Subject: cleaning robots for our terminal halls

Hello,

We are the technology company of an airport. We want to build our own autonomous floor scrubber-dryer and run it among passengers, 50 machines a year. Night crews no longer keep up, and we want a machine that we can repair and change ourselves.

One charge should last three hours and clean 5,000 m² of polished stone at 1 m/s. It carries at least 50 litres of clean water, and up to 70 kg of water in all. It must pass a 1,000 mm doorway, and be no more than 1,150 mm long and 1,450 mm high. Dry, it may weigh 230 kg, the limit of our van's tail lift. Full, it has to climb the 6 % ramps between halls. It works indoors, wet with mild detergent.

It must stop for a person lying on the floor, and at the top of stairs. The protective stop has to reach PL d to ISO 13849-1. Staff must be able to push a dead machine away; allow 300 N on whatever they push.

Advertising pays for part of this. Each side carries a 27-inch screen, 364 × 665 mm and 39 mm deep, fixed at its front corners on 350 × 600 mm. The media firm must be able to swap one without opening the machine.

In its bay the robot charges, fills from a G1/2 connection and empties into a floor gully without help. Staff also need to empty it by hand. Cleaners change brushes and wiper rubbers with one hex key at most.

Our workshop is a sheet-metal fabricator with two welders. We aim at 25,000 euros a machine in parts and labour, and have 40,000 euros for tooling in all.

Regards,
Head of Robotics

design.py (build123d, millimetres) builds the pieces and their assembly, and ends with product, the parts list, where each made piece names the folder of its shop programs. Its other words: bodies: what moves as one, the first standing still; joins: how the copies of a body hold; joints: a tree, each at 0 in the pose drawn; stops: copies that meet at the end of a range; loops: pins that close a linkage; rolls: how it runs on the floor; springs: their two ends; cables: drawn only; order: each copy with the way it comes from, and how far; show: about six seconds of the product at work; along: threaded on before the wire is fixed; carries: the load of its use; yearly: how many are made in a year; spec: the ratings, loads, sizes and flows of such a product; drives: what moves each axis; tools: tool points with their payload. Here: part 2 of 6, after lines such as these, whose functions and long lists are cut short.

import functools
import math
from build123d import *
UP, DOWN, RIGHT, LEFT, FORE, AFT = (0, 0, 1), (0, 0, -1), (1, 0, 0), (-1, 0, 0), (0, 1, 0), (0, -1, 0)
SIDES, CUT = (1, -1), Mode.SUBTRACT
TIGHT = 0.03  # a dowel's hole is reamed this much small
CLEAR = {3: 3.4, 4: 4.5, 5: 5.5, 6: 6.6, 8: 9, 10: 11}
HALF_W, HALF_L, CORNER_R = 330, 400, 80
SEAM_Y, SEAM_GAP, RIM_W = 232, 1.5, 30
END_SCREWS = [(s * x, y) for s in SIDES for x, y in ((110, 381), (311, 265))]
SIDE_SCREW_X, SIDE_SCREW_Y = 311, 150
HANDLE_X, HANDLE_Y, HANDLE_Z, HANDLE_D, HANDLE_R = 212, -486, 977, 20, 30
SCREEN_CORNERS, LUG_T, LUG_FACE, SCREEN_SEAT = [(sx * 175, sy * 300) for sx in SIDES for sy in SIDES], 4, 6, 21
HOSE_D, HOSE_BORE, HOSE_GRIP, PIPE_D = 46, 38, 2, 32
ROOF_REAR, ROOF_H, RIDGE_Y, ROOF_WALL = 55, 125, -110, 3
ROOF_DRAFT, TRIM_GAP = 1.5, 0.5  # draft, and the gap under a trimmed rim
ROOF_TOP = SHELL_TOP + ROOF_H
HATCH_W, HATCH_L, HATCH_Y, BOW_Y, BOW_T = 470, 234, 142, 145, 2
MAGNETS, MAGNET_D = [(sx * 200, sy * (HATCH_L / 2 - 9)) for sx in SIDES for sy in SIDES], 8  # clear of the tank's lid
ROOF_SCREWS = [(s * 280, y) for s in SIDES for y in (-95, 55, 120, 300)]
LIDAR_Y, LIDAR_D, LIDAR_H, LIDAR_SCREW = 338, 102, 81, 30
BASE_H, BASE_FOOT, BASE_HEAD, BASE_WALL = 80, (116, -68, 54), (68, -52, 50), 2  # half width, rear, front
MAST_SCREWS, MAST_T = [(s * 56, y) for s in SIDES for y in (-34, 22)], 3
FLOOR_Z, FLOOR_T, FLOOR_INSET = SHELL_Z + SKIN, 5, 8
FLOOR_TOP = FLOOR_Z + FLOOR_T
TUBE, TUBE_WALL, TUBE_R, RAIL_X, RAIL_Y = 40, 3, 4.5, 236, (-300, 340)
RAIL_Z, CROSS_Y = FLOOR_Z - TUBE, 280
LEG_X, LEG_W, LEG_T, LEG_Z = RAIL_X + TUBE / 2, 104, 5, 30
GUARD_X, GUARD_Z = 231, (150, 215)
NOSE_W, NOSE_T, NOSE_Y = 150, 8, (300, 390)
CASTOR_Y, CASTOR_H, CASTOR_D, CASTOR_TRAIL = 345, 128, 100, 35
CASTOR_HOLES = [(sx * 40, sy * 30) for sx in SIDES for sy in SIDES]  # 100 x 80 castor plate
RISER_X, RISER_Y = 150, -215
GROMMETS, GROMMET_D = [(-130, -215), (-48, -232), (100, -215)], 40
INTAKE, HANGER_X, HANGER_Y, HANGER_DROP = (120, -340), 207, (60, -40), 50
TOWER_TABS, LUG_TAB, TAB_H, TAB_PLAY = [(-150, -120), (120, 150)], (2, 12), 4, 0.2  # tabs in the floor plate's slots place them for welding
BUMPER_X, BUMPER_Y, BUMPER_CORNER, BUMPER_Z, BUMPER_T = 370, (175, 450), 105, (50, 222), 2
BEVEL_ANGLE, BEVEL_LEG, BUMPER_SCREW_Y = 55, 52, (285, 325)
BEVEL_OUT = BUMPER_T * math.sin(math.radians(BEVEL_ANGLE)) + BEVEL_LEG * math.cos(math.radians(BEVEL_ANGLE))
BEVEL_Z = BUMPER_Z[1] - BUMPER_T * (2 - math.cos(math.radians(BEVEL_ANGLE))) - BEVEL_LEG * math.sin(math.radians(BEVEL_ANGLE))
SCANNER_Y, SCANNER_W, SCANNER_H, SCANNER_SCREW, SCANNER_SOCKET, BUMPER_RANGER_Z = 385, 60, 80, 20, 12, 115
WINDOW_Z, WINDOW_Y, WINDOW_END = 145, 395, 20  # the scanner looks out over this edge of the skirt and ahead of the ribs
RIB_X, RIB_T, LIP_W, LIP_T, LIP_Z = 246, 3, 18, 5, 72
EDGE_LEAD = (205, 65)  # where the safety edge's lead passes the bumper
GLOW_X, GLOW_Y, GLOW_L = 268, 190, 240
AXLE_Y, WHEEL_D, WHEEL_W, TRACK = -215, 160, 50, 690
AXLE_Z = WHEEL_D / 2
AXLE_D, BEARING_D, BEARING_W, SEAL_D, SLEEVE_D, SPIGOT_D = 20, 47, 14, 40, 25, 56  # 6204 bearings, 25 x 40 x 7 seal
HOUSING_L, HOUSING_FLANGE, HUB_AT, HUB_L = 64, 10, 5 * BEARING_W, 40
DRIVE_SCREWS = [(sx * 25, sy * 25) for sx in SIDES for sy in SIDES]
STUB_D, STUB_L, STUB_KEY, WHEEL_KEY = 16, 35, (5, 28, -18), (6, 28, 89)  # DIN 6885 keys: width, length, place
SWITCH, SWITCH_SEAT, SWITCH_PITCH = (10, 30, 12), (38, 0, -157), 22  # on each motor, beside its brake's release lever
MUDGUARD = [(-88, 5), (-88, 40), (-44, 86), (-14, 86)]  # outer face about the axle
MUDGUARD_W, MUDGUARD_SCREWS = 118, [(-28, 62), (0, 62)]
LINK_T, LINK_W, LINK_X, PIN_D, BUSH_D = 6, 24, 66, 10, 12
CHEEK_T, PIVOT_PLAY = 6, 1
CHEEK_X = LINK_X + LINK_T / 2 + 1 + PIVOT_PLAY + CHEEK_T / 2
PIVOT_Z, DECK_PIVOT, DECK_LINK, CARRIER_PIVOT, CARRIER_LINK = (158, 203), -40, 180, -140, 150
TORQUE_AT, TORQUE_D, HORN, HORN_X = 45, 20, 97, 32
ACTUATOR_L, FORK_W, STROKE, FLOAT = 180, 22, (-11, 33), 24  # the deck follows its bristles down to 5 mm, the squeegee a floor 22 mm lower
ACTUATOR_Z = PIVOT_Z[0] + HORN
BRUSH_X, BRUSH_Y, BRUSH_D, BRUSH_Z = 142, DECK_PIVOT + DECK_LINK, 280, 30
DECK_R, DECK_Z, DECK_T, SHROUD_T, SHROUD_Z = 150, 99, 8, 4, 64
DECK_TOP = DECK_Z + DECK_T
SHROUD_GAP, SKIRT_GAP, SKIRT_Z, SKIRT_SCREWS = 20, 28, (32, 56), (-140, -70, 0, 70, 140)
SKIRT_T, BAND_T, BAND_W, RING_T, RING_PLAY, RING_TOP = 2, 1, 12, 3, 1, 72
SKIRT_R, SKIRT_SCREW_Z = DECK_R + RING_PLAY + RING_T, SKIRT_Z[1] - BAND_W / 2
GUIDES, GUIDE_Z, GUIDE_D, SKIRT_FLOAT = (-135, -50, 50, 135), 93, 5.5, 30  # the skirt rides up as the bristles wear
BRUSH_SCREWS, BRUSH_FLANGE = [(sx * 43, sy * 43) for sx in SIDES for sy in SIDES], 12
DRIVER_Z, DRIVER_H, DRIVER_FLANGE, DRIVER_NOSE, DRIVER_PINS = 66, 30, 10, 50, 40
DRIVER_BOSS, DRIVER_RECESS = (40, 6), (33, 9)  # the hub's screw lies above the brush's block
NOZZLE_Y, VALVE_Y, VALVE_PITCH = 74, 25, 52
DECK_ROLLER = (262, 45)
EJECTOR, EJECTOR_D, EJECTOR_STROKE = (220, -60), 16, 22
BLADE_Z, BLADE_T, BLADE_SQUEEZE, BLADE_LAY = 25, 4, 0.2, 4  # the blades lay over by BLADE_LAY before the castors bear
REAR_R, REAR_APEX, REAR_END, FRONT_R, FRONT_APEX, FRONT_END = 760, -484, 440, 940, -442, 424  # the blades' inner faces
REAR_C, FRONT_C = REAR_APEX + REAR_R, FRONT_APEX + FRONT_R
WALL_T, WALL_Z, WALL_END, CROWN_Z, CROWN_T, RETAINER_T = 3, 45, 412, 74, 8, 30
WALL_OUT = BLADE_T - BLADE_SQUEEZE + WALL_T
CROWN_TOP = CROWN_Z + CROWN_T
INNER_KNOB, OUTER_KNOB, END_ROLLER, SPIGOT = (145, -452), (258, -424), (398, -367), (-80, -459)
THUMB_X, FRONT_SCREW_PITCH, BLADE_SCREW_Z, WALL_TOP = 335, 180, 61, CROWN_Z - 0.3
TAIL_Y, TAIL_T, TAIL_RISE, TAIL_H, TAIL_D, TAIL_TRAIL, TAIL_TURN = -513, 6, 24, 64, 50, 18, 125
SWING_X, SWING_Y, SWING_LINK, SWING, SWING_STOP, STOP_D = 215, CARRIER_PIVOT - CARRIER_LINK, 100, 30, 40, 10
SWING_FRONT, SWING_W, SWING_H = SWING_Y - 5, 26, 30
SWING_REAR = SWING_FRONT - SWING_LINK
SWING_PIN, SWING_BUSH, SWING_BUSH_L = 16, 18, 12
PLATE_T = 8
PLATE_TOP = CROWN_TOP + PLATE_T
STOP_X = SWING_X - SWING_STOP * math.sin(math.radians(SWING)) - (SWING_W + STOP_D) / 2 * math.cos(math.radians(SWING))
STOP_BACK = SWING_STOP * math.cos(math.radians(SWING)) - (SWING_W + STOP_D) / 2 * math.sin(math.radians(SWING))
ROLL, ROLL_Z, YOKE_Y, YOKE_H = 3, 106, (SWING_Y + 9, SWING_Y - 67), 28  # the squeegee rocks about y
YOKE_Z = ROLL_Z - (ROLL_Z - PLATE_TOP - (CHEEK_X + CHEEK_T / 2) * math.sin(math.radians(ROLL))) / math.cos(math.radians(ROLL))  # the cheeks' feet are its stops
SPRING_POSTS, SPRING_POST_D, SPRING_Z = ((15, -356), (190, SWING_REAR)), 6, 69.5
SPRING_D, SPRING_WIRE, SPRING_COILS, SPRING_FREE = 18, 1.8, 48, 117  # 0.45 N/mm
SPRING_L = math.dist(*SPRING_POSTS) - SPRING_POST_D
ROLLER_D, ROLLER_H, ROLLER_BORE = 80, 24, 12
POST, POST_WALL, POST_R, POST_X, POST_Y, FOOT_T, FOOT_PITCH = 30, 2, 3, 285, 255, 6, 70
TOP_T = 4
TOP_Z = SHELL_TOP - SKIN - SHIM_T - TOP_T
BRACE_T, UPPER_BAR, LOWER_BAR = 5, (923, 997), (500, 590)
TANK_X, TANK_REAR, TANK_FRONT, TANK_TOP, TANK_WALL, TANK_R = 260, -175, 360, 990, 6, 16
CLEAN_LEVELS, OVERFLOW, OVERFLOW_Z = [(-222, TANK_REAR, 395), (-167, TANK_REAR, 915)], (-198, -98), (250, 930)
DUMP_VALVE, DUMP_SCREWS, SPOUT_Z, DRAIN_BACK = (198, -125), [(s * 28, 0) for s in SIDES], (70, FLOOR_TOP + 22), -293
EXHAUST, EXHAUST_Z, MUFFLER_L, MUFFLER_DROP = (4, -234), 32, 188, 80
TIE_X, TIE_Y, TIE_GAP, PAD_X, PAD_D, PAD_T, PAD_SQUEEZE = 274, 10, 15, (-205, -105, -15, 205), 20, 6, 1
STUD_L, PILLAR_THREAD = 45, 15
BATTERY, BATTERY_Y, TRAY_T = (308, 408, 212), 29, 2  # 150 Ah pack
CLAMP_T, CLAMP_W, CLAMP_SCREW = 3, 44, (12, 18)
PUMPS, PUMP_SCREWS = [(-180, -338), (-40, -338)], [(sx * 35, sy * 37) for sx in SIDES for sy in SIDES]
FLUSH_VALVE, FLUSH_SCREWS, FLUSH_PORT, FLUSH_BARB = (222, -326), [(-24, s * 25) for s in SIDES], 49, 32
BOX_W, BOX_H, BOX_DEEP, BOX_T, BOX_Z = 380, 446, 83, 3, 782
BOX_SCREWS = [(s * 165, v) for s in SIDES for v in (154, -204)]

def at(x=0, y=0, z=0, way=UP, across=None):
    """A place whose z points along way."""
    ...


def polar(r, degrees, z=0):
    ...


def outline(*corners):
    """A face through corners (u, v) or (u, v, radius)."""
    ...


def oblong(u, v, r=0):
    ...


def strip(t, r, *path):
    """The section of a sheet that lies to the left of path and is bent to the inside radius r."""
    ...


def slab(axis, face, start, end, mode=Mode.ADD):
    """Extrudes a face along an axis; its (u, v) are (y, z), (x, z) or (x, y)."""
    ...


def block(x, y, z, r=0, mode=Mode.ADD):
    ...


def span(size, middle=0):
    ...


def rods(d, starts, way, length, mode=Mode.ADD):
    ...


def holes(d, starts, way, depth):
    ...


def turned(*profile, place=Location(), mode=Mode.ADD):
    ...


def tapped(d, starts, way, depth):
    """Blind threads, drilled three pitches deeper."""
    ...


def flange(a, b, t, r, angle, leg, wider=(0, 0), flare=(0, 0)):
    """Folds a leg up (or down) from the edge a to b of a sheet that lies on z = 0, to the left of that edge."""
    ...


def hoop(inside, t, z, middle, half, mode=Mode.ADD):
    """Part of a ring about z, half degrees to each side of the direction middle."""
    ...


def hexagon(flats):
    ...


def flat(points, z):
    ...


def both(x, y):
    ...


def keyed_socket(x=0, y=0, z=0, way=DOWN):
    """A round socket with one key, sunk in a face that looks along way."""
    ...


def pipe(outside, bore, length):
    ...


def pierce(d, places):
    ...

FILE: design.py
def make_hatch():
    with BuildPart() as hatch:
        block(span(HATCH_W + 20), span(HATCH_L + 20), (0, 3), 30)
        block(span(HATCH_W - 1), span(HATCH_L - 1), (-3, 0), 19.5)
        holes(24, [(0, -HATCH_L / 2 + 30, -3)], UP, 6)
        holes(MAGNET_D + 0.1, flat(MAGNETS, -3), UP, 3)
    return hatch.part


def make_roof_bow():
    """Stands on the top plate and carries the roof along an edge of the hatch, which lies toward +y; its tabs take the hatch's magnets."""
    high, reach, edge = ROOF_TOP - ROOF_WALL - TOP_Z - TOP_T, BOW_Y - MAGNETS[0][1] + MAGNET_D, BOW_Y - HATCH_L / 2 - 1
    x, tab = TANK_X + 2, MAGNETS[0][0]
    with BuildPart() as bow:
        slab("x", strip(BOW_T, BOW_T, (reach, high), (0, high), (0, 0)), *span(2 * x + 50))
        slab("y", outline((-x, -1), (x, -1), (x, high - 32, 25), (-x, high - 32, 25)), 0, BOW_T, CUT)
        for ends in ((-HALF_W, -tab - 12), (12 - tab, tab - 12), (tab + 12, HALF_W)):
            block(ends, (edge, reach + 5), (0, high), 3, CUT)
    return bow.part


@functools.cache
def base_form(wall, foot=0):
    """The lidar's base as a solid, wall inside its outer face, carried foot below its rim."""
    def level(z):
        half, rear, front = (a + (b - a) * z / BASE_H - math.copysign(wall * math.hypot(1, (b - a) / BASE_H), a) for a, b in zip(BASE_FOOT, BASE_HEAD))
        return Plane.XY.offset(z) * oblong((-half, half), (rear, front))

    with BuildPart() as form:
        loft([level(-foot), level(BASE_H - wall)], ruled=True)
        fillet([e for e in form.edges() if e.center().Z > 0], 7 - wall)
    return form.part


def make_lidar_base():
    with BuildPart() as base:
        add(base_form(0, 12))
        add(base_form(BASE_WALL, 13), mode=CUT)
        split(bisect_by=Plane.XY.offset(TRIM_GAP))
        holes(CLEAR[5], flat(MAST_SCREWS + both(LIDAR_SCREW, 0), BASE_H), DOWN, 4)
        holes(14, [(0, 0, BASE_H)], DOWN, 4)
    return base.part


def make_lidar_plate():
    with BuildPart() as plate:  # carries the lidar on the pillars
        block(span(124), (-42, 30), (0, MAST_T), 6)
        holes(CLEAR[5], flat(MAST_SCREWS + both(LIDAR_SCREW, 0), 0), UP, MAST_T)
        holes(14, [(0, 0, 0)], UP, MAST_T)
    return plate.part


def make_lidar():
    with BuildPart() as lidar:
        turned((0, 0), (LIDAR_D, 0, 1), (LIDAR_D, 14), (LIDAR_D - 2, 14), (LIDAR_D - 2, LIDAR_H - 10), (LIDAR_D, LIDAR_H - 10), (LIDAR_D, LIDAR_H, 2), (0, LIDAR_H))
        holes(5, flat(both(LIDAR_SCREW, 0), 0), UP, 10)
        keyed_socket()
    return lidar.part


def pillar(d, length, thread):
    with BuildPart() as post:
        rods(d, [(0, 0, 0)], UP, length)
        tapped(thread, [(0, 0, 0)], UP, PILLAR_THREAD)
        tapped(thread, [(0, 0, length)], DOWN, PILLAR_THREAD)
    return post.part


def make_roof_pillar():
    return pillar(16, ROOF_TOP - ROOF_WALL - TOP_Z - TOP_T, 6)


def make_lidar_pillar():
    return pillar(12, ROOF_TOP + BASE_H - BASE_WALL - MAST_T - TOP_Z - TOP_T, 5)


# Chassis

PANEL_SCREWS = [(x, s * y) for x, y in END_SCREWS for s in SIDES] + [(sx * SIDE_SCREW_X, sy * SIDE_SCREW_Y) for sx in SIDES for sy in SIDES]
POSTS = [(sx * POST_X, sy * POST_Y) for sx in SIDES for sy in SIDES]
FOOT_SCREWS = [(x, y + s * FOOT_PITCH / 2) for x, y in POSTS for s in SIDES]
CLAMP_SCREWS = [p for s in (-1, 1) for p in both(CLAMP_SCREW[0], BATTERY_Y + s * (BATTERY[1] / 2 + CLAMP_SCREW[1]))]
HANGERS = [p for y in HANGER_Y for p in both(HANGER_X, y)]
FLOOR_SCREWS = [(x + u, y + v) for (x, y), pattern in [(p, PUMP_SCREWS) for p in PUMPS] + [(FLUSH_VALVE, FLUSH_SCREWS), (DUMP_VALVE, DUMP_SCREWS)] for u, v in pattern]
LIFTS = [Pos(HORN_X, DECK_PIVOT, PIVOT_Z[0]), Pos(-HORN_X, CARRIER_PIVOT, PIVOT_Z[0]) * Rot(0, 0, 180)]  # deck, squeegee
EYES = [p * Pos(0, -ACTUATOR_L, HORN) for p in LIFTS]


def shell_plate(t):
    block(span(2 * (HALF_W - FLOOR_INSET)), span(2 * (HALF_L - FLOOR_INSET)), (0, t), CORNER_R - FLOOR_INSET)
    holes(4, flat(PANEL_SCREWS, 0), UP, t)
    for x, y in both(HALF_W - FLOOR_INSET, SEAM_Y - 2) + both(HALF_W - FLOOR_INSET, 2 - SEAM_Y):  # notches for the side panels' flanges
        block(span(16, x), span(8, y), (0, t), 2, CUT)


def make_floor_plate():
    with BuildPart() as plate:
        shell_plate(FLOOR_T)
        holes(5, flat(FOOT_SCREWS + CLAMP_SCREWS + FLOOR_SCREWS + HANGERS, 0), UP, FLOOR_T)
        holes(CLEAR[6], flat(both(TIE_X, TIE_Y), 0), UP, FLOOR_T)
        holes(GROMMET_D, flat(GROMMETS, 0), UP, FLOOR_T)
        holes(HOSE_D + 2, flat([(RISER_X, RISER_Y), EXHAUST], 0), UP, FLOOR_T)
        holes(PIPE_D + 2, flat([DUMP_VALVE], 0), UP, FLOOR_T)
        holes(PIPE_D + 8, flat([OVERFLOW], 0), UP, FLOOR_T)
        for place, (a, b) in [(Pos(s * CHEEK_X, 0), tab) for s in SIDES for tab in TOWER_TABS] + [(Pos(0, 0, -ACTUATOR_Z) * eye, LUG_TAB) for eye in EYES]:
            slab("z", place * oblong(span(CHEEK_T + TAB_PLAY), span(b - a + TAB_PLAY, (a + b) / 2)), 0, FLOOR_T, CUT)
        with BuildSketch():  # cooling air comes in and spilt water runs out
            with Locations(INTAKE), GridLocations(0, 14, 1, 5):
                SlotOverall(100, 8)
        extrude(amount=FLOOR_T, mode=CUT)
    return plate.part


def make_cable_hanger():
    with BuildPart() as hanger:
        rods(5, [(0, 0, 0)], UP, FLOOR_T)
        rods(10, [(0, 0, 0)], DOWN, HANGER_DROP - 8)
        rods(20, [(0, -5, -HANGER_DROP)], FORE, 10)
        holes(16, [(0, -5, -HANGER_DROP)], FORE, 10)
        block(span(2), span(10), (-HANGER_DROP - 10, -HANGER_DROP), mode=CUT)
    return hanger.part


def box_tube(axis, size, wall, r, start, end):
    with BuildPart() as tube:
        slab(axis, oblong(span(size), span(size), r), start, end)
        slab(axis, oblong(span(size - 2 * wall), span(size - 2 * wall), r - wall), start, end, CUT)
    return tube.part


def make_rail():
    return box_tube("y", TUBE, TUBE_WALL, TUBE_R, *RAIL_Y)


def make_cross_tube():
    with BuildPart() as tube:
        add(box_tube("x", TUBE, TUBE_WALL, TUBE_R, *span(2 * RAIL_X - TUBE)))
        holes(5, [(0, 0, -TUBE / 2)], UP, TUBE_WALL)  # vent
    return tube.part


def make_tube_plug():
    with BuildPart() as plug:
        block(span(TUBE), span(TUBE), (0, 3), TUBE_R)
        block(span(TUBE - 2 * TUBE_WALL), span(TUBE - 2 * TUBE_WALL), (-14, 0), TUBE_R - TUBE_WALL)
        block(span(28), span(28), (-14, 0), 1, CUT)
    return plug.part


def make_wheel_leg():
    """About the axle, with its outer face on x = 0."""
    with BuildPart() as leg:
        slab("z", strip(LEG_T, LEG_T, (-TUBE, -LEG_W / 2), (0, -LEG_W / 2), (0, LEG_W / 2), (-TUBE, LEG_W / 2)), LEG_Z - AXLE_Z, RAIL_Z - AXLE_Z)
        holes(SPIGOT_D + 0.3, [(0, 0, 0)], LEFT, LEG_T)
        holes(CLEAR[6], [(0, y, z) for y, z in DRIVE_SCREWS], LEFT, LEG_T)
        holes(5, [(0, y, z) for y, z in {(s * y, z) for y, z in MUDGUARD_SCREWS for s in SIDES}], LEFT, LEG_T)
        holes(5, [(GUARD_X - LEG_X, -LEG_W / 2, z - AXLE_Z) for z in GUARD_Z], FORE, LEG_W)
    return leg.part


def make_motor_guard():
    with BuildPart() as guard:
        low, high = GUARD_Z[0] - 14, RAIL_Z - 3
        slab("y", outline((13, low, 4), (13, high, 4), (-140, high, 4), (-140, low + 46, 4), (-34, low + 46, 10), (-22, low, 4)), *span(2))
        holes(CLEAR[5], [(0, -1, z) for z in GUARD_Z], FORE, 2)
    return guard.part


def make_tower_plate():
    reach, low = CROSS_Y - TUBE / 2 - 1, PIVOT_Z[0] - 16
    with BuildPart() as plate:
        slab("x", outline((-reach, FLOOR_Z), (-reach, RAIL_Z), (CARRIER_PIVOT - 40, RAIL_Z, 15), (CARRIER_PIVOT - 16, low, 12), (DECK_PIVOT + 16, low, 12),
                          (DECK_PIVOT + 40, RAIL_Z, 15), (reach, RAIL_Z), (reach, FLOOR_Z)), *span(CHEEK_T))
        for tab in TOWER_TABS:
            block(span(CHEEK_T), tab, (FLOOR_Z, FLOOR_Z + TAB_H))
        holes(PIN_D, [(-CHEEK_T / 2, y, z) for y in (CARRIER_PIVOT, DECK_PIVOT) for z in PIVOT_Z], RIGHT, CHEEK_T)
    return plate.part


def make_actuator_lug():
    with BuildPart() as lug:
        slab("x", outline((12, FLOOR_Z - ACTUATOR_Z), (12, -12, 11), (-12, -12, 11), (-28, FLOOR_Z - ACTUATOR_Z)), *span(LINK_T))
        block(span(LINK_T), LUG_TAB, (FLOOR_Z - ACTUATOR_Z, FLOOR_Z - ACTUATOR_Z + TAB_H))
        holes(PIN_D, [(-LINK_T / 2, 0, 0)], RIGHT, LINK_T)
    return lug.part


def make_castor_bracket():
    high, y, back = RAIL_Z - CASTOR_H, [v - CASTOR_Y for v in NOSE_Y], CROSS_Y - TUBE / 2 - CASTOR_Y
    with BuildPart() as bracket:
        slab("y", strip(NOSE_T, 12, (-NOSE_W / 2, high), (-NOSE_W / 2, 0), (NOSE_W / 2, 0), (NOSE_W / 2, high)), back, y[1])
        slab("x", outline((y[0], 0), (y[1], 0), (y[1], 45, 10), (y[0] + 10, high - 27), (y[0], high - 27), (y[0], high), (back, high), (back, high - 32, 10), (y[0], 40, 10)), *span(NOSE_W), Mode.INTERSECT)
        holes(8, flat(CASTOR_HOLES, 0), UP, NOSE_T)
    return bracket.part


def make_bumper_mount():
    high = RAIL_Z - BUMPER_Z[1]
    with BuildPart() as mount:
        block(span(70), span(30), (0, high))
        tapped(6, [(y - sum(BUMPER_SCREW_Y) / 2, 0, 0) for y in BUMPER_SCREW_Y], UP, 12)
    return mount.part


def bumper_plan(inset, rear=BUMPER_Y[0]):
    x, y, cut = BUMPER_X - inset, BUMPER_Y[1] - inset, BUMPER_CORNER - inset * (1 - math.tan(math.pi / 8))
    return [(x, rear), (x, y - cut), (x - cut, y), (cut - x, y), (-x, y - cut), (-x, rear)]


BUMPER_RANGERS = [at(s * (BUMPER_X - BUMPER_CORNER / 2), BUMPER_Y[1] - BUMPER_CORNER / 2, BUMPER_RANGER_Z, (s, 1, 0), LEFT) for s in SIDES]


def make_bumper_skirt():
    half = [tuple((BUMPER_RANGERS[0] * Pos(-WINDOW_END, 0, out)).position)[:2] for out in (-10, 10)] + [(BUMPER_X - BUMPER_CORNER, BUMPER_Y[1] + 20)]
    with BuildPart() as skirt:
        slab("z", strip(BUMPER_T, BUMPER_T, *bumper_plan(0)), BUMPER_Z[0], BEVEL_Z)
        slab("z", outline(*half, *[(-x, y) for x, y in half[::-1]]), WINDOW_Z, BEVEL_Z, CUT)  # the scanner's window
        pierce(18.5, BUMPER_RANGERS)
        pierce(6, [at(BUMPER_X, *EDGE_LEAD, RIGHT)])
    return skirt.part


def make_bumper_top():
    plan, mitre = [Vector(*p) for p in bumper_plan(BUMPER_T + BEVEL_OUT)], BEVEL_OUT * math.tan(math.pi / 8) - 0.5
    edges = [(a + (b - a).normalized() * 1.5 * (k > 0), b - (b - a).normalized() * 1.5 * (k < 4)) for k, (a, b) in enumerate(zip(plan, plan[1:]))]
    x, y = RAIL_X - TUBE / 2, CROSS_Y + TUBE / 2 + 10
    with BuildPart() as top:
        slab("z", outline(*[(p.X, p.Y) for edge in edges for p in edge], (-x, BUMPER_Y[0]), (-x, y, 15), (x, y, 15), (x, BUMPER_Y[0])), 0, BUMPER_T)
        for k, (a, b) in enumerate(edges):
            flange(a, b, BUMPER_T, BUMPER_T, -BEVEL_ANGLE, BEVEL_LEG, flare=(mitre * (k > 0), mitre * (k < 4)))
        holes(CLEAR[6], [(s * RAIL_X, y, 0) for s in SIDES for y in BUMPER_SCREW_Y], UP, BUMPER_T)
        holes(CLEAR[4], flat(both(SCANNER_SCREW, SCANNER_Y), 0), UP, BUMPER_T)
    return top.part


def make_bumper_end():
    low, high = BUMPER_Z
    with BuildPart() as end:
        slab("y", outline((0, low), (0, BEVEL_Z + 1, 2), (-BEVEL_OUT - 1, high, 2), (-95, high), (-95, high - 48), (-36, high - 48, 35), (-36, low)), *span(BUMPER_T))
    return end.part


def make_bumper_rib():
    nose, top = BUMPER_Y[1] - BUMPER_T, BUMPER_Z[1] - BUMPER_T
    with BuildPart() as rib:  # takes a knock from the skirt back to the screws
        slab("x", outline((270, top), (270, top - 30, 5), (300, top - 30, 20), (nose - 23, 60, 8), (nose, 60), (nose, WINDOW_Z), (WINDOW_Y, WINDOW_Z, 8), (WINDOW_Y, top)), *span(RIB_T))
    return rib.part


def make_bumper_lip():
    with BuildPart() as lip:  # stiffens the skirt between the ribs, behind the safety edge
        block(span(2 * RIB_X - RIB_T), (-LIP_W, 0), (0, LIP_T))
    return lip.part


def make_safety_edge():
    with BuildPart() as edge:
        slab("z", strip(13, 2 * BUMPER_T, *bumper_plan(-13, BUMPER_Y[0] + 15)), 0, 26)
        chamfer([e for f in edge.faces().filter_by(Axis.Z) for e in f.edges() if outer_edge(e)], 5)
    return edge.part


def outer_edge(edge):
    """Whether an edge of the safety edge lies on its outer side."""
    p = edge.position_at(0.5)
    return max(abs(p.X) - BUMPER_X, p.Y - BUMPER_Y[1], (abs(p.X) + p.Y - BUMPER_X - BUMPER_Y[1] + BUMPER_CORNER) / math.sqrt(2)) > 10


def make_scanner():
    """It hangs head down under the bumper's top and sweeps 170 degrees, 157 over the floor: lower than a person who lies there."""
    head = SCANNER_H - 34
    with BuildPart() as scanner:
        block(span(SCANNER_W), span(SCANNER_W), (0, head), 6)
        turned((0, head), (56, head), (48, SCANNER_H, 3), (0, SCANNER_H))
        holes(4, flat(both(SCANNER_SCREW, 0), 0), UP, 8)
        for s in SIDES:
            keyed_socket(s * SCANNER_W / 2, 0, SCANNER_SOCKET, (s, 0, 0))
    return scanner.part


def make_floor_lamp():
    with BuildPart() as strip_lamp:
        slab("y", outline((-7, 0), (7, 0), (7, -9, 6), (-7, -9, 6)), *span(GLOW_L))
    return strip_lamp.part


def castor_fork(height, d, width, trail, head):
    """A castor's swivelling part, under a top at z = 0, trailing toward -y."""
    axle, x = d / 2 - height, width / 2 + 1
    with BuildPart() as fork:
        rods(head, [(0, 0, -d / 20)], DOWN, d / 7)
        top = -d / 20 - d / 7 + 2
        side = outline((head / 3, top), (-head / 2, top), (-trail - d / 9, axle - d / 9, d / 12), (-trail + d / 14, axle - d / 9, d / 12))
        for s in SIDES:
            slab("x", side, *span(d / 32, s * (x + d / 64)))
        rods(d / 10, [(-x - d / 16, -trail, axle)], RIGHT, 2 * x + d / 8)
        holes(head / 4 + 0.1, [(0, 0, 0)], DOWN, d / 8)
    return fork.part


def castor_wheel(d, width):
    with BuildPart() as wheel:
        half = width / 2
        turned((d / 10 + 0.1, -half - 0.7), (d / 4, -half - 0.7), (d / 3, -half + 3), (d * 0.7, -half + 3), (d * 0.75, -half), (d, -half, width / 7),
               (d, half, width / 7), (d * 0.75, half), (d * 0.7, half - 3), (d / 3, half - 3), (d / 4, half + 0.7), (d / 10 + 0.1, half + 0.7))
    return wheel.part


def make_castor_plate():
    with BuildPart() as plate:
        block(span(100), span(80), (-4, 0), 8)
        turned((0, -4), (60, -4), (60, -4.9), (16, -4.9), (16, -12), (0, -12))
        holes(CLEAR[8], flat(CASTOR_HOLES, 0), DOWN, 4)
    return plate.part


def make_castor_fork():
    return castor_fork(CASTOR_H, CASTOR_D, 32, CASTOR_TRAIL, 64)


def make_castor_wheel():
    return castor_wheel(CASTOR_D, 32)


# Traction: each piece about the axle, z outward from the leg's outer face

def key_seat(shaft, width, length, middle):
    """A DIN 6885 seat on the +x side of a shaft along z."""
    slab("x", oblong(span(width), span(length, middle), width / 2), shaft / 2 - 0.6 * width, shaft / 2 + 1, CUT)


def keyway(bore, width, z):
    block((0, bore / 2 + 0.4 * width + 0.3), span(width), z, mode=CUT)


def make_key(width, length):
    with BuildPart() as feather:
        slab("x", oblong(span(width), span(length), width / 2), -0.6 * width, 0.4 * width)
    return feather.part


SWITCH_SCREWS = [(SWITCH_SEAT[0], s * SWITCH_PITCH / 2, SWITCH_SEAT[2]) for s in SIDES]


def make_wheel_motor():
    """Planetary gearbox, brushless motor, brake with its release lever, and encoder cap."""
    face = -LEG_T
    with BuildPart() as motor:
        turned((0, -0.3), (BEARING_D - 0.05, -0.3, 0.3), (BEARING_D - 0.05, face), (80, face), (80, face - 72), (76, face - 72), (76, face - 150),
               (72, face - 150), (72, face - 180), (56, face - 180), (56, face - 200, 3), (0, face - 200))
        block(span(80), span(80), (face - 14, face), 8)
        block(span(80), span(80), (face - 84, face - 72), 8)
        block((30, 48), span(26), (face - 145, face - 115), 3)
        block((30, 62), span(6), (face - 168, face - 164))
        block((46, 62), span(10), (face - 145, face - 141))  # abutment for the release cable
        block((25, SWITCH_SEAT[0]), span(SWITCH[1]), span(SWITCH[2], SWITCH_SEAT[2]))  # pad for the brake switch
        holes(3, SWITCH_SCREWS, LEFT, 8)
        holes(30.2, [(0, 0, -0.9)], DOWN, STUB_L + 5.1)
        holes(24, [(0, 0, 0)], DOWN, 1)
        holes(6, flat(DRIVE_SCREWS, face), DOWN, 14)
    return motor.part


def make_brake_switch():
    """The release lever, once pulled, presses its plunger and forces its contact open."""
    t, w, l = SWITCH
    with BuildPart() as switch:
        block((0, t), span(w), span(l), 1)
        rods(4, [(t / 2, 0, -l / 2)], DOWN, 5.5)
        holes(CLEAR[3], [(0, s * SWITCH_PITCH / 2, 0) for s in SIDES], RIGHT, t)
    return switch.part


def make_wheel_motor_output():
    with BuildPart() as output:
        turned((STUB_D, -1, 0.5), (30, -1), (30, -STUB_L - 5.9), (0, -STUB_L - 5.9), (0, -STUB_L - 2), (STUB_D, -STUB_L - 2))
        keyway(STUB_D, STUB_KEY[0], (-STUB_L - 2, 0))
    return output.part


def make_axle_housing():
    with BuildPart() as housing:
        seat, bore = 4 * BEARING_W, BEARING_D - 0.02  # N7
        turned((bore, -4, 0.5), (SPIGOT_D, -4, 0.5), (SPIGOT_D, 0), (88, 0, 0.5), (88, HOUSING_FLANGE, 0.5), (58, HOUSING_FLANGE), (58, HOUSING_L, 1),
               (SEAL_D, HOUSING_L, 0.5), (SEAL_D, seat), (bore, seat))
        holes(CLEAR[6], flat(DRIVE_SCREWS, 0), UP, HOUSING_FLANGE)
    return housing.part


JOURNAL_D = AXLE_D + 0.01  # m5


def make_axle(stock=0):
    """stock: what is left on the diameter for grinding."""
    journal, end = JOURNAL_D + stock, HUB_AT + HUB_L - 1
    with BuildPart() as axle:
        turned((0, -STUB_L), (STUB_D - 0.02, -STUB_L, 1), (STUB_D - 0.02, 2), (26, 2, 0.5), (26, BEARING_W, 0.5), (journal, BEARING_W), (journal, 4 * BEARING_W),
               (AXLE_D - 0.03, 4 * BEARING_W + 1), (AXLE_D - 0.03, end, 1), (0, end))
        key_seat(STUB_D, *STUB_KEY)
        key_seat(AXLE_D, *WHEEL_KEY)
        tapped(8, [(0, 0, end)], DOWN, 18)
    return axle.part


def ring(inside, outside, length, edge=0.3):
    with BuildPart() as tube:
        turned((inside, 0, edge), (outside, 0, edge), (outside, length, edge), (inside, length, edge))
    return tube.part


def make_outer_spacer():
    return ring(41, BEARING_D - 0.2, BEARING_W)


def make_inner_spacer(stock=0):
    return ring(AXLE_D + 0.1, SLEEVE_D + stock, BEARING_W)


def make_hub_washer():
    with BuildPart() as washer:
        turned((8.5, 0), (32, 0, 0.5), (32, 4, 0.5), (8.5, 4))
    return washer.part


def make_bearing_inner():
    return ring(AXLE_D, 28.6, BEARING_W)


def make_bearing_outer():
    return ring(28.7, BEARING_D, BEARING_W)


def make_shaft_seal():
    with BuildPart() as seal:
        turned((SEAL_D, 0), (SEAL_D, 7), (28, 7), (SLEEVE_D, 3), (SLEEVE_D, 2), (27, 2), (30, 5.5), (37, 5.5), (37, 0))
    return seal.part


def make_wheel():
    a, b = span(WHEEL_W, TRACK / 2 - LEG_X)
    with BuildPart() as wheel:
        turned((AXLE_D, HUB_AT, 0.5), (44, HUB_AT), (50, HUB_AT + 14), (118, HUB_AT + 14), (126, a), (WHEEL_D, a, 4), (WHEEL_D, b, 4), (132, b), (128, b - 3),
               (52, b - 2), (48, HUB_AT + HUB_L), (AXLE_D, HUB_AT + HUB_L, 0.5))
        keyway(AXLE_D, WHEEL_KEY[0], (a, b))
    return wheel.part


def make_mudguard():
    with BuildPart() as guard:
        slab("x", strip(2, 2, *MUDGUARD[::-1]), *span(MUDGUARD_W))
    return guard.part


def make_mudguard_cheek():
    (y0, z0), knee, top, (y1, z1) = MUDGUARD
    with BuildPart() as cheek:
        slab("x", outline((y0, z0), (*knee, 4), (*top, 4), (y1 + 28, z1, 6), (y1 + 28, 50, 4), (-36, 50, 10), (-62, z0, 4)), *span(2))
        holes(CLEAR[5], [(-1, y, z) for y, z in MUDGUARD_SCREWS], RIGHT, 2)
    return cheek.part


# Lifts

def link(length):
    with BuildPart() as bar:
        with BuildSketch():
            SlotCenterToCenter(length, LINK_W)
            with GridLocations(length, 0, 2, 1):
                Circle(BUSH_D / 2, mode=CUT)
        extrude(amount=LINK_T / 2, both=True)
    return bar.part


def make_deck_link():
    return link(DECK_LINK)


def make_carrier_link():
    return link(CARRIER_LINK)

def make_pitch_link():
    """A turnbuckle between two eyes; the pair sets the squeegee's pitch."""
    with BuildPart() as bar:
        for s in SIDES:
            rods(LINK_W, [(s * CARRIER_LINK / 2, 0, -LINK_T / 2)], UP, LINK_T)
        block(span(CARRIER_LINK), span(10), span(LINK_T))
        rods(8, [(-55, 0, 0)], RIGHT, 110)
        for length, middle in ((44, 0), (5, 25), (5, -25)):  # barrel and lock nuts
            slab("x", hexagon(13), *span(length, middle))
        holes(BUSH_D, flat(both(CARRIER_LINK / 2, 0), -LINK_T / 2), UP, LINK_T)
    return bar.part


def make_swing_link():
    with BuildPart() as bar:
        with BuildSketch():
            SlotCenterToCenter(SWING_LINK, SWING_W)
            with GridLocations(SWING_LINK, 0, 2, 1):
                Circle(SWING_BUSH / 2, mode=CUT)
        extrude(amount=SWING_H)
    return bar.part


def make_torque_tube():
    with BuildPart() as tube:
        Cylinder(TORQUE_D / 2, 2 * LINK_X - LINK_T)
        Hole(TORQUE_D / 2 - 3)
        holes(3, [(0, 0, 0)], RIGHT, TORQUE_D)  # vent
    return tube.part


def make_horn():
    """About the arm's pivot. The actuator's pin lifts by the rear end of the slot; lowered, the tool floats on the floor under its own weight."""
    with BuildPart() as horn:
        slab("x", outline((TORQUE_AT - 11, -19, 16), (TORQUE_AT + 27, -19, 16), (FLOAT + 12, HORN + 13, 10), (-19, HORN + 13, 10)), *span(LINK_T))
        holes(TORQUE_D + 0.3, [(-LINK_T / 2, TORQUE_AT, 0)], RIGHT, LINK_T)
        slab("x", oblong((-PIN_D / 2, PIN_D / 2 + FLOAT), span(PIN_D + 0.2, HORN), PIN_D / 2), *span(LINK_T), CUT)
    return horn.part


def flanged_bush(bore, outside, length):
    with BuildPart() as bush:
        turned((bore, 1), (outside + 6, 1), (outside + 6, 0), (outside, 0), (outside, -length, 0.3), (bore, -length))
    return bush.part


def make_bush():
    return flanged_bush(PIN_D, BUSH_D, LINK_T)


def make_swing_bush():
    return flanged_bush(SWING_PIN, SWING_BUSH, SWING_BUSH_L - 1)


PIVOT_GRIP, FORK_GRIP = LINK_T + 1 + 2 * PIVOT_PLAY + CHEEK_T, FORK_W + 0.2


def clevis_pin(grip):
    """Its head bears on z = 0; the groove takes a DIN 6799 clip for 8."""
    d = PIN_D - 0.06
    with BuildPart() as pin:
        turned((0, 3), (15, 3, 0.5), (15, 0), (d, 0), (d, -grip), (8, -grip), (8, -grip - 1.05), (d, -grip - 1.05), (d, -grip - 3.5, 0.8), (0, -grip - 3.5))
    return pin.part


def make_pivot_pin():
    return clevis_pin(PIVOT_GRIP)


def make_actuator_pin():
    return clevis_pin(FORK_GRIP)


def fork_end(y, way, throat):
    rods(FORK_W, [(0, y - way * 11, 0)], (0, way, 0), throat + 16)
    block(span(LINK_T + 0.6), span(2 * throat, y), span(30), mode=CUT)
    holes(PIN_D, [(-20, y, 0)], RIGHT, 40)


def make_actuator():
    """About its rear eye, pushing along +y; the motor hangs under the tube."""
    with BuildPart() as case:
        fork_end(0, 1, 18)
        slab("y", oblong(span(40), (-56, 18), 17), 22, 46)
        rods(30, [(0, 46, 0)], FORE, 74)
        rods(36, [(0, 46, -36)], FORE, 66)
        holes(20.1, [(0, 120, 0)], AFT, 74)
    return case.part


def make_actuator_rod():
    with BuildPart() as rod:
        rods(20, [(0, 58, 0)], FORE, ACTUATOR_L - FLOAT - 79)
        fork_end(ACTUATOR_L, -1, 18 + FLOAT)
    return rod.part


# Brush deck

def make_deck_plate():
    with BuildPart() as plate:
        with BuildSketch() as plan:
            with GridLocations(2 * BRUSH_X, 0, 2, 1):
                Circle(DECK_R)
            Rectangle(2 * BRUSH_X, 130)
        extrude(amount=DECK_T)
        holes(60.3, flat(both(BRUSH_X, 0), 0), UP, DECK_T)
        holes(6, [(s * BRUSH_X + x, y, 0) for s in SIDES for x, y in BRUSH_SCREWS] + flat(both(*DECK_ROLLER), 0), UP, DECK_T)
        holes(8, flat(both(BRUSH_X, NOZZLE_Y), 0), UP, DECK_T)
        holes(5, flat(both(VALVE_PITCH / 2, VALVE_Y), 0), UP, DECK_T)
        holes(EJECTOR_D, flat(both(*EJECTOR), 0), UP, DECK_T)
    return plate.part


def cheek(foot, *base):
    """base: the corners of its lower part, from the rear round to the front."""
    with BuildPart() as plate:
        top = PIVOT_Z[1] + 13 - foot
        slab("x", outline(*base, (12, top, 11), (-13, top, 11)), *span(CHEEK_T))
        holes(PIN_D, [(-CHEEK_T / 2, 0, z - foot) for z in PIVOT_Z], RIGHT, CHEEK_T)
    return plate.part


def make_deck_cheek():
    return cheek(DECK_TOP, (-45, 0), (45, 0))


def make_carrier_cheek():
    front, rear = (y - SWING_Y + s * CHEEK_T / 2 for y, s in zip(YOKE_Y, SIDES))
    return cheek(YOKE_Z, (-22, YOKE_H, 20), (rear, YOKE_H), (rear, 0), (front, 0))


def make_shroud():
    with BuildPart() as shroud:
        hoop(DECK_R - SHROUD_T, SHROUD_T, (0, DECK_Z - SHROUD_Z), 0, 180 - SHROUD_GAP)
        for a in GUIDES:
            holes(4, [polar(DECK_R - 8, a, GUIDE_Z - SHROUD_Z)], polar(1, a), 16)
    return shroud.part


def make_skirt_ring():
    """It hangs by four slots on the shroud's guide screws. On the floor it stands on its skirt, and takes no load off the brush."""
    top = GUIDE_Z + 10
    slot = oblong(span(GUIDE_D + 0.6), (GUIDE_Z - SKIRT_FLOAT - GUIDE_D / 2, GUIDE_Z + GUIDE_D / 2), GUIDE_D / 2 + 0.3)
    with BuildPart() as carrier:
        hoop(SKIRT_R - RING_T, RING_T, (SKIRT_Z[1] - BAND_W, top), 0, 180 - SKIRT_GAP)
        for a, b in zip((-180, *GUIDES), (*GUIDES, 180)):  # a tab stays at each guide
            hoop(DECK_R, 2 * RING_T, (RING_TOP, top), (a + b) / 2, (b - a) / 2 - 5, CUT)
        for a in GUIDES:
            extrude(Rot(0, 0, a) * (Plane.YZ.offset(DECK_R) * slot), 8, polar(1, a), mode=CUT)
        for a in SKIRT_SCREWS:
            holes(4, [polar(DECK_R, a, SKIRT_SCREW_Z)], polar(1, a), 8)
    return carrier.part


def make_guide_screw():
    """Its shoulder bears on z = 0."""
    shoulder = RING_T + 2 * RING_PLAY
    with BuildPart() as screw:
        turned((0, -5), (4, -5, 0.4), (4, 0), (GUIDE_D, 0), (GUIDE_D, shoulder), (8.5, shoulder), (8.5, shoulder + 2.4, 0.5), (0, shoulder + 2.4))
        block(span(9), span(1), (shoulder + 1.2, shoulder + 2.4), mode=CUT)
    return screw.part


def make_splash_skirt():
    with BuildPart() as skirt:
        hoop(SKIRT_R, SKIRT_T, (0, SKIRT_Z[1] - SKIRT_Z[0]), 0, 180 - SKIRT_GAP)
        for a in SKIRT_SCREWS:
            holes(CLEAR[4], [polar(DECK_R, a, SKIRT_SCREW_Z - SKIRT_Z[0])], polar(1, a), 8)
    return skirt.part


def make_skirt_band():
    with BuildPart() as clamp:
        hoop(SKIRT_R + SKIRT_T, BAND_T, span(BAND_W), 0, SKIRT_SCREWS[-1] + 5)
        for a in SKIRT_SCREWS:
            holes(CLEAR[4], [polar(DECK_R, a)], polar(1, a), 8)
    return clamp.part


def make_brush_motor():
    with BuildPart() as motor:
        block(span(104), span(104), (0, BRUSH_FLANGE), 8)
        turned((28.2, -4), (60, -4, 0.5), (60, 0), (96, 0), (96, 56), (90, 56), (90, 62), (96, 62), (96, 128, 4), (60, 128), (60, 136, 2), (0, 136), (0, 30), (28.2, 30))
        block(span(30), (-60, -40), (84, 116), 3)
        holes(28.2, [(0, 0, -4)], UP, 34)
        holes(CLEAR[6], flat(BRUSH_SCREWS, 0), UP, BRUSH_FLANGE)
    return motor.part


DRIVER_TOP, SHAFT_END = DRIVER_H + DRIVER_BOSS[1], DRIVER_RECESS[1] + 1
BRUSH_KEY = (6, 22, (DRIVER_TOP + SHAFT_END) / 2)


def make_brush_motor_shaft():
    """From the underside of the driver."""
    with BuildPart() as shaft:
        top = DECK_TOP + 29.9 - DRIVER_Z
        turned((0, SHAFT_END), (AXLE_D - 0.02, SHAFT_END, 0.5), (AXLE_D - 0.02, DRIVER_TOP), (28, DRIVER_TOP), (28, top), (0, top))
        key_seat(AXLE_D, *BRUSH_KEY)
        holes(8, [(0, 0, SHAFT_END)], UP, 18)
    return shaft.part


DRIVE_PINS = [polar(DRIVER_PINS, 60 + 120 * k)[:2] for k in range(3)]


def make_brush_hub():
    under, (recess, deep), boss = DRIVER_H - DRIVER_FLANGE, DRIVER_RECESS, DRIVER_BOSS[0]
    with BuildPart() as hub:
        turned((AXLE_D, deep, 0.5), (recess, deep), (recess, 0, 0.5), (DRIVER_NOSE, 0, 2), (DRIVER_NOSE, 5), (DRIVER_NOSE - 2, 5), (DRIVER_NOSE - 2, 9), (DRIVER_NOSE, 9),
               (DRIVER_NOSE, under), (100, under, 0.5), (100, DRIVER_H, 0.5), (boss, DRIVER_H), (boss, DRIVER_TOP, 0.5), (AXLE_D, DRIVER_TOP, 0.5))
        keyway(AXLE_D, BRUSH_KEY[0], (0, DRIVER_TOP))
        holes(8 - TIGHT, flat(DRIVE_PINS, under), UP, DRIVER_FLANGE)
    return hub.part


def make_brush():
    """Block, bristles and the sprung fingers that snap into the hub's groove; the gutter leads water to the bristles."""
    top, low, bore = DRIVER_H - DRIVER_FLANGE, BRUSH_Z - DRIVER_Z, DRIVER_NOSE + 0.4
    with BuildPart() as brush:
        turned((bore, top, 1), (120, top), (126, 8), (166, 8), (172, top), (BRUSH_D - 16, top, 2), (BRUSH_D - 16, 0), (62, 0), (62, top - 3), (bore + 4, top - 3), (bore + 4, 3),
               (bore, 3), (bore, 5.1), (bore - 1.6, 5.7), (bore - 1.6, 7), (bore, 8.6))
        for a in (0, 60, 120):
            add(Solid.make_box(60, 2, top - 3, Plane((-30, -1, 0))).rotate(Axis.Z, a), mode=CUT)
        holes(8.5, flat(DRIVE_PINS, top), DOWN, 12)
        holes(10, [polar(NOZZLE_Y, 60 * k) for k in range(6)], UP, 8)
        tuft = Plane.XZ * outline((86, 0), (BRUSH_D / 2 - 12, 0), (BRUSH_D / 2, low), (84, low))
        add([Solid.revolve(tuft.rotate(Axis.Z, 15 * k), 12, Axis.Z) for k in range(24)])
    return brush.part


def make_nozzle():
    with BuildPart() as nozzle:
        slab("z", hexagon(14), 0, 6)
        turned((4.5, -DECK_T), (8, -DECK_T), (8, 0), (10, 0), (10, 22, 1), (4.5, 22))
        holes(4.5, [(0, 0, 0)], UP, 6)
    return nozzle.part


def make_ejector_body():
    with BuildPart() as body:
        slab("z", hexagon(19), 0, 8)
        turned((0, -DECK_T), (EJECTOR_D, -DECK_T, 0.5), (EJECTOR_D, 40, 1), (0, 40))
        holes(10.1, [(0, 0, -DECK_T)], UP, DECK_T + 40)
    return body.part


def make_ejector_pin():
    """Pressed down by hand or foot, it pushes the brush off its hub; a spring in the body brings it back."""
    knob = 40 + EJECTOR_STROKE
    with BuildPart() as pin:
        turned((0, -DECK_T - 5), (10, -DECK_T - 5, 2), (10, knob), (32, knob, 1), (32, knob + 10, 3), (0, knob + 10))
    return pin.part


def make_solenoid_valve():
    with BuildPart() as valve:
        block(span(VALVE_PITCH + 14), span(24), (0, 3), 4)
        block(span(32), span(32), (3, 26), 4)
        rods(28, [(0, 0, 26)], UP, 28)
        rods(10, [(0, -34, 14)], FORE, 68)
        holes(6, [(0, -34, 14)], FORE, 68)
        holes(CLEAR[5], flat(both(VALVE_PITCH / 2, 0), 0), UP, 3)
    return valve.part


def make_roller():
    with BuildPart() as roller:
        turned((ROLLER_BORE, 0), (24, 0, 0.5), (24, 8), (ROLLER_D, 8, 3), (ROLLER_D, ROLLER_H, 3), (ROLLER_BORE, ROLLER_H))
    return roller.part


def pivot_sleeve(bore, d, length, head):
    with BuildPart() as sleeve:
        turned((bore, 0), (d, 0, 0.3), (d, length), (head, length), (head, length + 3, 0.5), (bore, length + 3))
    return sleeve.part


ROLLER_GRIP, SWING_GRIP = ROLLER_H + 0.5, SWING_H + 2.2


def make_roller_sleeve():
    return pivot_sleeve(CLEAR[6], ROLLER_BORE - 0.2, ROLLER_GRIP, 20)


def make_swing_sleeve():
    return pivot_sleeve(10.5, SWING_PIN - 0.06, SWING_GRIP, 24)


# Squeegee

def make_roll_yoke():
    with BuildPart() as yoke:
        slab("y", oblong(span(2 * CHEEK_X - CHEEK_T), (0, YOKE_H)), *span(CHEEK_T))
        holes(PIN_D, [(0, -CHEEK_T / 2, ROLL_Z - YOKE_Z)], FORE, CHEEK_T)
    return yoke.part


def make_roll_lug():
    high = ROLL_Z - PLATE_TOP
    with BuildPart() as lug:
        slab("y", outline((-22, 0), (22, 0), (12, high + 13, 11), (-12, high + 13, 11)), *span(LINK_T))
        holes(BUSH_D, [(0, -LINK_T / 2, high)], FORE, LINK_T)
    return lug.part


def make_carrier_bar():
    """About the swing links' front pivots; its tail carries the rear roll lug and the springs' posts."""
    x, y = SPRING_POSTS[0][0], SPRING_POSTS[0][1] - SWING_FRONT
    half = [(SWING_X + 14, 13, 10), (SWING_X + 14, -38, 10), (x + 22, -38, 10), (x + 11, y - 8, 5)]
    with BuildPart() as bar:
        slab("z", outline(*half, *[(-c[0], *c[1:]) for c in half[::-1]]), 0, PLATE_T)
        holes(10, flat(both(SWING_X, 0), 0), UP, PLATE_T)
        holes(SPRING_POST_D, flat(both(x, y), 0), UP, PLATE_T)
        holes(STOP_D - TIGHT, flat(both(STOP_X, -STOP_BACK), 0), UP, PLATE_T)
    return bar.part


def make_spring_post():
    """Hangs under a plate at z = 0."""
    low = SPRING_Z - CROWN_TOP - SPRING_D / 2 - 0.5
    with BuildPart() as post:
        turned((0, PLATE_T), (SPRING_POST_D, PLATE_T, 0.5), (SPRING_POST_D, low), (10, low), (10, low - 2, 0.5), (0, low - 2))
        slab("z", hexagon(10), -3, 0)
    return post.part


def make_centring_spring():
    return pipe(SPRING_D, SPRING_D - 2 * SPRING_WIRE, SPRING_L)


def make_squeegee_mount():
    """About the swing links' rear pivots; the inner knobs clamp its two forks."""
    x, y = INNER_KNOB[0], INNER_KNOB[1] - SWING_REAR
    half = [(SWING_X + 14, 15, 12), (SWING_X + 14, -14, 12), (x + 34, -14, 10), (x + 20, y - 18, 4), (x + 6, y - 18, 1), (x + 4.5, y - 10), (x + 4.5, y + 4.5, 4.5),
            (x - 4.5, y + 4.5, 4.5), (x - 4.5, y - 10), (x - 6, y - 18, 1), (x - 20, y - 18, 4), (x - 34, -14, 10)]
    with BuildPart() as mount:
        slab("z", outline(*half, *[(-c[0], *c[1:]) for c in half[::-1]]), 0, PLATE_T)
        holes(10, flat(both(SWING_X, 0), 0), UP, PLATE_T)
        holes(SPRING_POST_D, flat(both(SPRING_POSTS[1][0], 0), 0), UP, PLATE_T)
    return mount.part


def crescent(grow, end, z):
    """The plan between the two blades, grown to both sides."""
    rods(2 * (REAR_R + grow), [(0, REAR_C, z[0])], UP, z[1] - z[0])
    holes(2 * (FRONT_R - grow), [(0, FRONT_C, z[0])], UP, z[1] - z[0])
    block(span(2 * end), (-600, 0), z, mode=Mode.INTERSECT)


def radial(centre, r, x, face):
    """A place on an arc of the squeegee, pointing aft (face 1) or forward (face -1); x is measured on the blade."""
    a = math.asin(x / (REAR_R if centre == REAR_C else FRONT_R))
    return at(r * math.sin(a), centre - r * math.cos(a), BLADE_SCREW_Z, (face * math.sin(a), -face * math.cos(a), 0))


REAR_SCREWS = [radial(REAR_C, REAR_R, x, 1) for x in (THUMB_X, 0, -THUMB_X)]
FRONT_SCREWS = [radial(FRONT_C, FRONT_R, k * FRONT_SCREW_PITCH, -1) for k in range(-2, 3)]


def arc_strip(centre, inside, t, end, z, screws):
    hoop(inside, t, z, -90, math.degrees(math.asin(end / inside)))
    add([Pos(0, -centre) * p * Solid.make_cylinder(CLEAR[5] / 2, 20, Plane.XY.offset(-5)) for p in screws], mode=CUT)


def make_squeegee_crown():
    with BuildPart() as crown:
        crescent(WALL_OUT, WALL_END + 4, (0, CROWN_T))
        holes(CLEAR[8], flat(both(*INNER_KNOB) + both(*OUTER_KNOB), 0), UP, CROWN_T)
        holes(6, flat(both(*END_ROLLER), 0), UP, CROWN_T)
        holes(HOSE_BORE - 6, [(*SPIGOT, 0)], UP, CROWN_T)
    return crown.part


def make_rear_wall():
    """A loose strap: its screws clamp the blade on the retainer, and with them out both come off."""
    with BuildPart() as wall:
        arc_strip(REAR_C, REAR_R + WALL_OUT - WALL_T, WALL_T, WALL_END, (WALL_Z, WALL_TOP), REAR_SCREWS)
    return wall.part


def make_front_wall():
    with BuildPart() as wall:
        arc_strip(FRONT_C, FRONT_R - WALL_OUT, WALL_T, WALL_END - 2, (WALL_Z, WALL_TOP), FRONT_SCREWS)
    return wall.part


def make_rear_blade():
    with BuildPart() as blade:
        arc_strip(REAR_C, REAR_R, BLADE_T, REAR_END, (BLADE_Z, CROWN_Z), REAR_SCREWS)
    return blade.part


def make_front_blade():
    with BuildPart() as blade:
        arc_strip(FRONT_C, FRONT_R - BLADE_T, BLADE_T, FRONT_END, (BLADE_Z, CROWN_Z), FRONT_SCREWS)
        add([Solid.make_box(6, 20, 10, Plane((-3, -FRONT_R - 8, BLADE_Z))).rotate(Axis.Z, 6 * k - 21) for k in range(8)], mode=CUT)  # notches let water in
    return blade.part


def make_retainer():
    low = CROWN_Z - RETAINER_T
    with BuildPart() as retainer:
        crescent(0, WALL_END, (low, CROWN_Z))
        holes(HOSE_BORE - 6, [(*SPIGOT, low)], UP, RETAINER_T)
        tapped(8, flat(both(*INNER_KNOB) + both(*OUTER_KNOB), CROWN_Z), DOWN, 19)
        for p in REAR_SCREWS + FRONT_SCREWS:
            inward = -Plane(p).z_dir
            tapped(5, [p.position - inward * 0.1], inward, 15.5)
    return retainer.part


def make_spigot():
    with BuildPart() as spigot:
        rods(HOSE_BORE, [(0, 0, 0)], UP, 44)
        holes(HOSE_BORE - 6, [(0, 0, 0)], UP, 44)
    return spigot.part


def make_hose_cuff():
    with BuildPart() as cuff:
        turned((HOSE_BORE - HOSE_GRIP, 0, 1), (50, 0, 1), (50, 36), (HOSE_D, 40), (HOSE_BORE - HOSE_GRIP, 40))
    return cuff.part


def make_tail_bracket():
    """From the outer knob aft to the castor."""
    reach = TAIL_Y - OUTER_KNOB[1]
    with BuildPart() as bracket:
        slab("x", strip(TAIL_T, TAIL_T, (reach - 15, TAIL_RISE), (-28 - 1.5 * TAIL_RISE, TAIL_RISE), (-28, 0), (14, 0)), *span(30))
        holes(CLEAR[8], [(0, 0, 0)], UP, TAIL_T)
        holes(10.5, [(0, reach, TAIL_RISE)], UP, TAIL_T)
    return bracket.part


def make_tail_stem():
    with BuildPart() as stem:
        turned((0, 58), (10, 58, 1), (10, 0), (30, 0), (30, -2.4), (8, -2.4), (8, -6), (0, -6))
    return stem.part


def make_tail_fork():
    return castor_fork(TAIL_H, TAIL_D, 18, TAIL_TRAIL, 32)


def make_tail_wheel():
    return castor_wheel(TAIL_D, 18)


def make_star_knob():
    with BuildPart() as knob:
        turned((0, -30), (8, -30, 0.6), (8, 0), (20, 0), (28, 22), (28, 37, 2), (0, 37))
        with BuildSketch(Plane.XY.offset(22)) as star:
            SlotOverall(72, 15)
            SlotOverall(72, 15, rotation=90)
            fillet(star.vertices().filter_by(lambda v: math.hypot(v.X, v.Y) < 15), 11)
        extrude(amount=13)
    return knob.part


def make_thumb_screw():
    with BuildPart() as screw:
        turned((0, -20), (5, -20, 0.5), (5, 0), (12, 0), (12, 6), (26, 8), (26, 16, 2), (0, 16))
        holes(8, [polar(15, 60 * k, 6) for k in range(6)], UP, 10)
    return screw.part


# Upper frame

def make_post():
    with BuildPart() as post:
        add(box_tube("z", POST, POST_WALL, POST_R, 0, TOP_Z - FLOOR_TOP - FOOT_T))
    return post.part


def make_post_foot():
    with BuildPart() as foot:
        block(span(42), span(FOOT_PITCH + 22), (0, FOOT_T), 6)
        holes(6, [(0, s * FOOT_PITCH / 2, 0) for s in SIDES], UP, FOOT_T)
        holes(8, [(0, 0, 0)], UP, FOOT_T)  # vent
    return foot.part


def make_top_plate():
    with BuildPart() as plate:
        shell_plate(TOP_T)
        block(span(2 * TANK_X), (-350, 262), (0, TOP_T), 40, CUT)
        for s in SIDES:  # the front panel's leads come up here
            block(span(108, s * (TANK_X - 56)), (290, 355), (0, TOP_T), 12, CUT)
        holes(CLEAR[6], flat(ROOF_SCREWS, 0), UP, TOP_T)
        holes(CLEAR[5], [(x, LIDAR_Y + y, 0) for x, y in MAST_SCREWS], UP, TOP_T)
    return plate.part


def make_screen_lug():
    """From a post to a corner of the screen, whose screw is at the origin."""
    with BuildPart() as lug:
        block((-12, POST_Y - POST / 2 - SCREEN_CORNERS[0][0]), span(30), (-LUG_T, 0))
        holes(4, [(0, 0, 0)], DOWN, LUG_T)
    return lug.part


def cross_bar(z):
    slab("y", oblong(span(2 * POST_X + 10), z, 4), 0, BRACE_T)
    holes(5, [(x, 0, BOX_Z + v) for x, v in BOX_SCREWS if z[0] < BOX_Z + v < z[1]], FORE, BRACE_T)
    holes(9, [(x, 0, BOX_Z + v) for x, v in UNIT_SCREWS if z[0] < BOX_Z + v < z[1]], FORE, BRACE_T)  # room for clinch nuts


def make_upper_bar():
    with BuildPart() as bar:
        cross_bar(UPPER_BAR)
        holes(CLEAR[8], [(s * HANDLE_X, 0, HANDLE_Z) for s in SIDES], FORE, BRACE_T)
    return bar.part
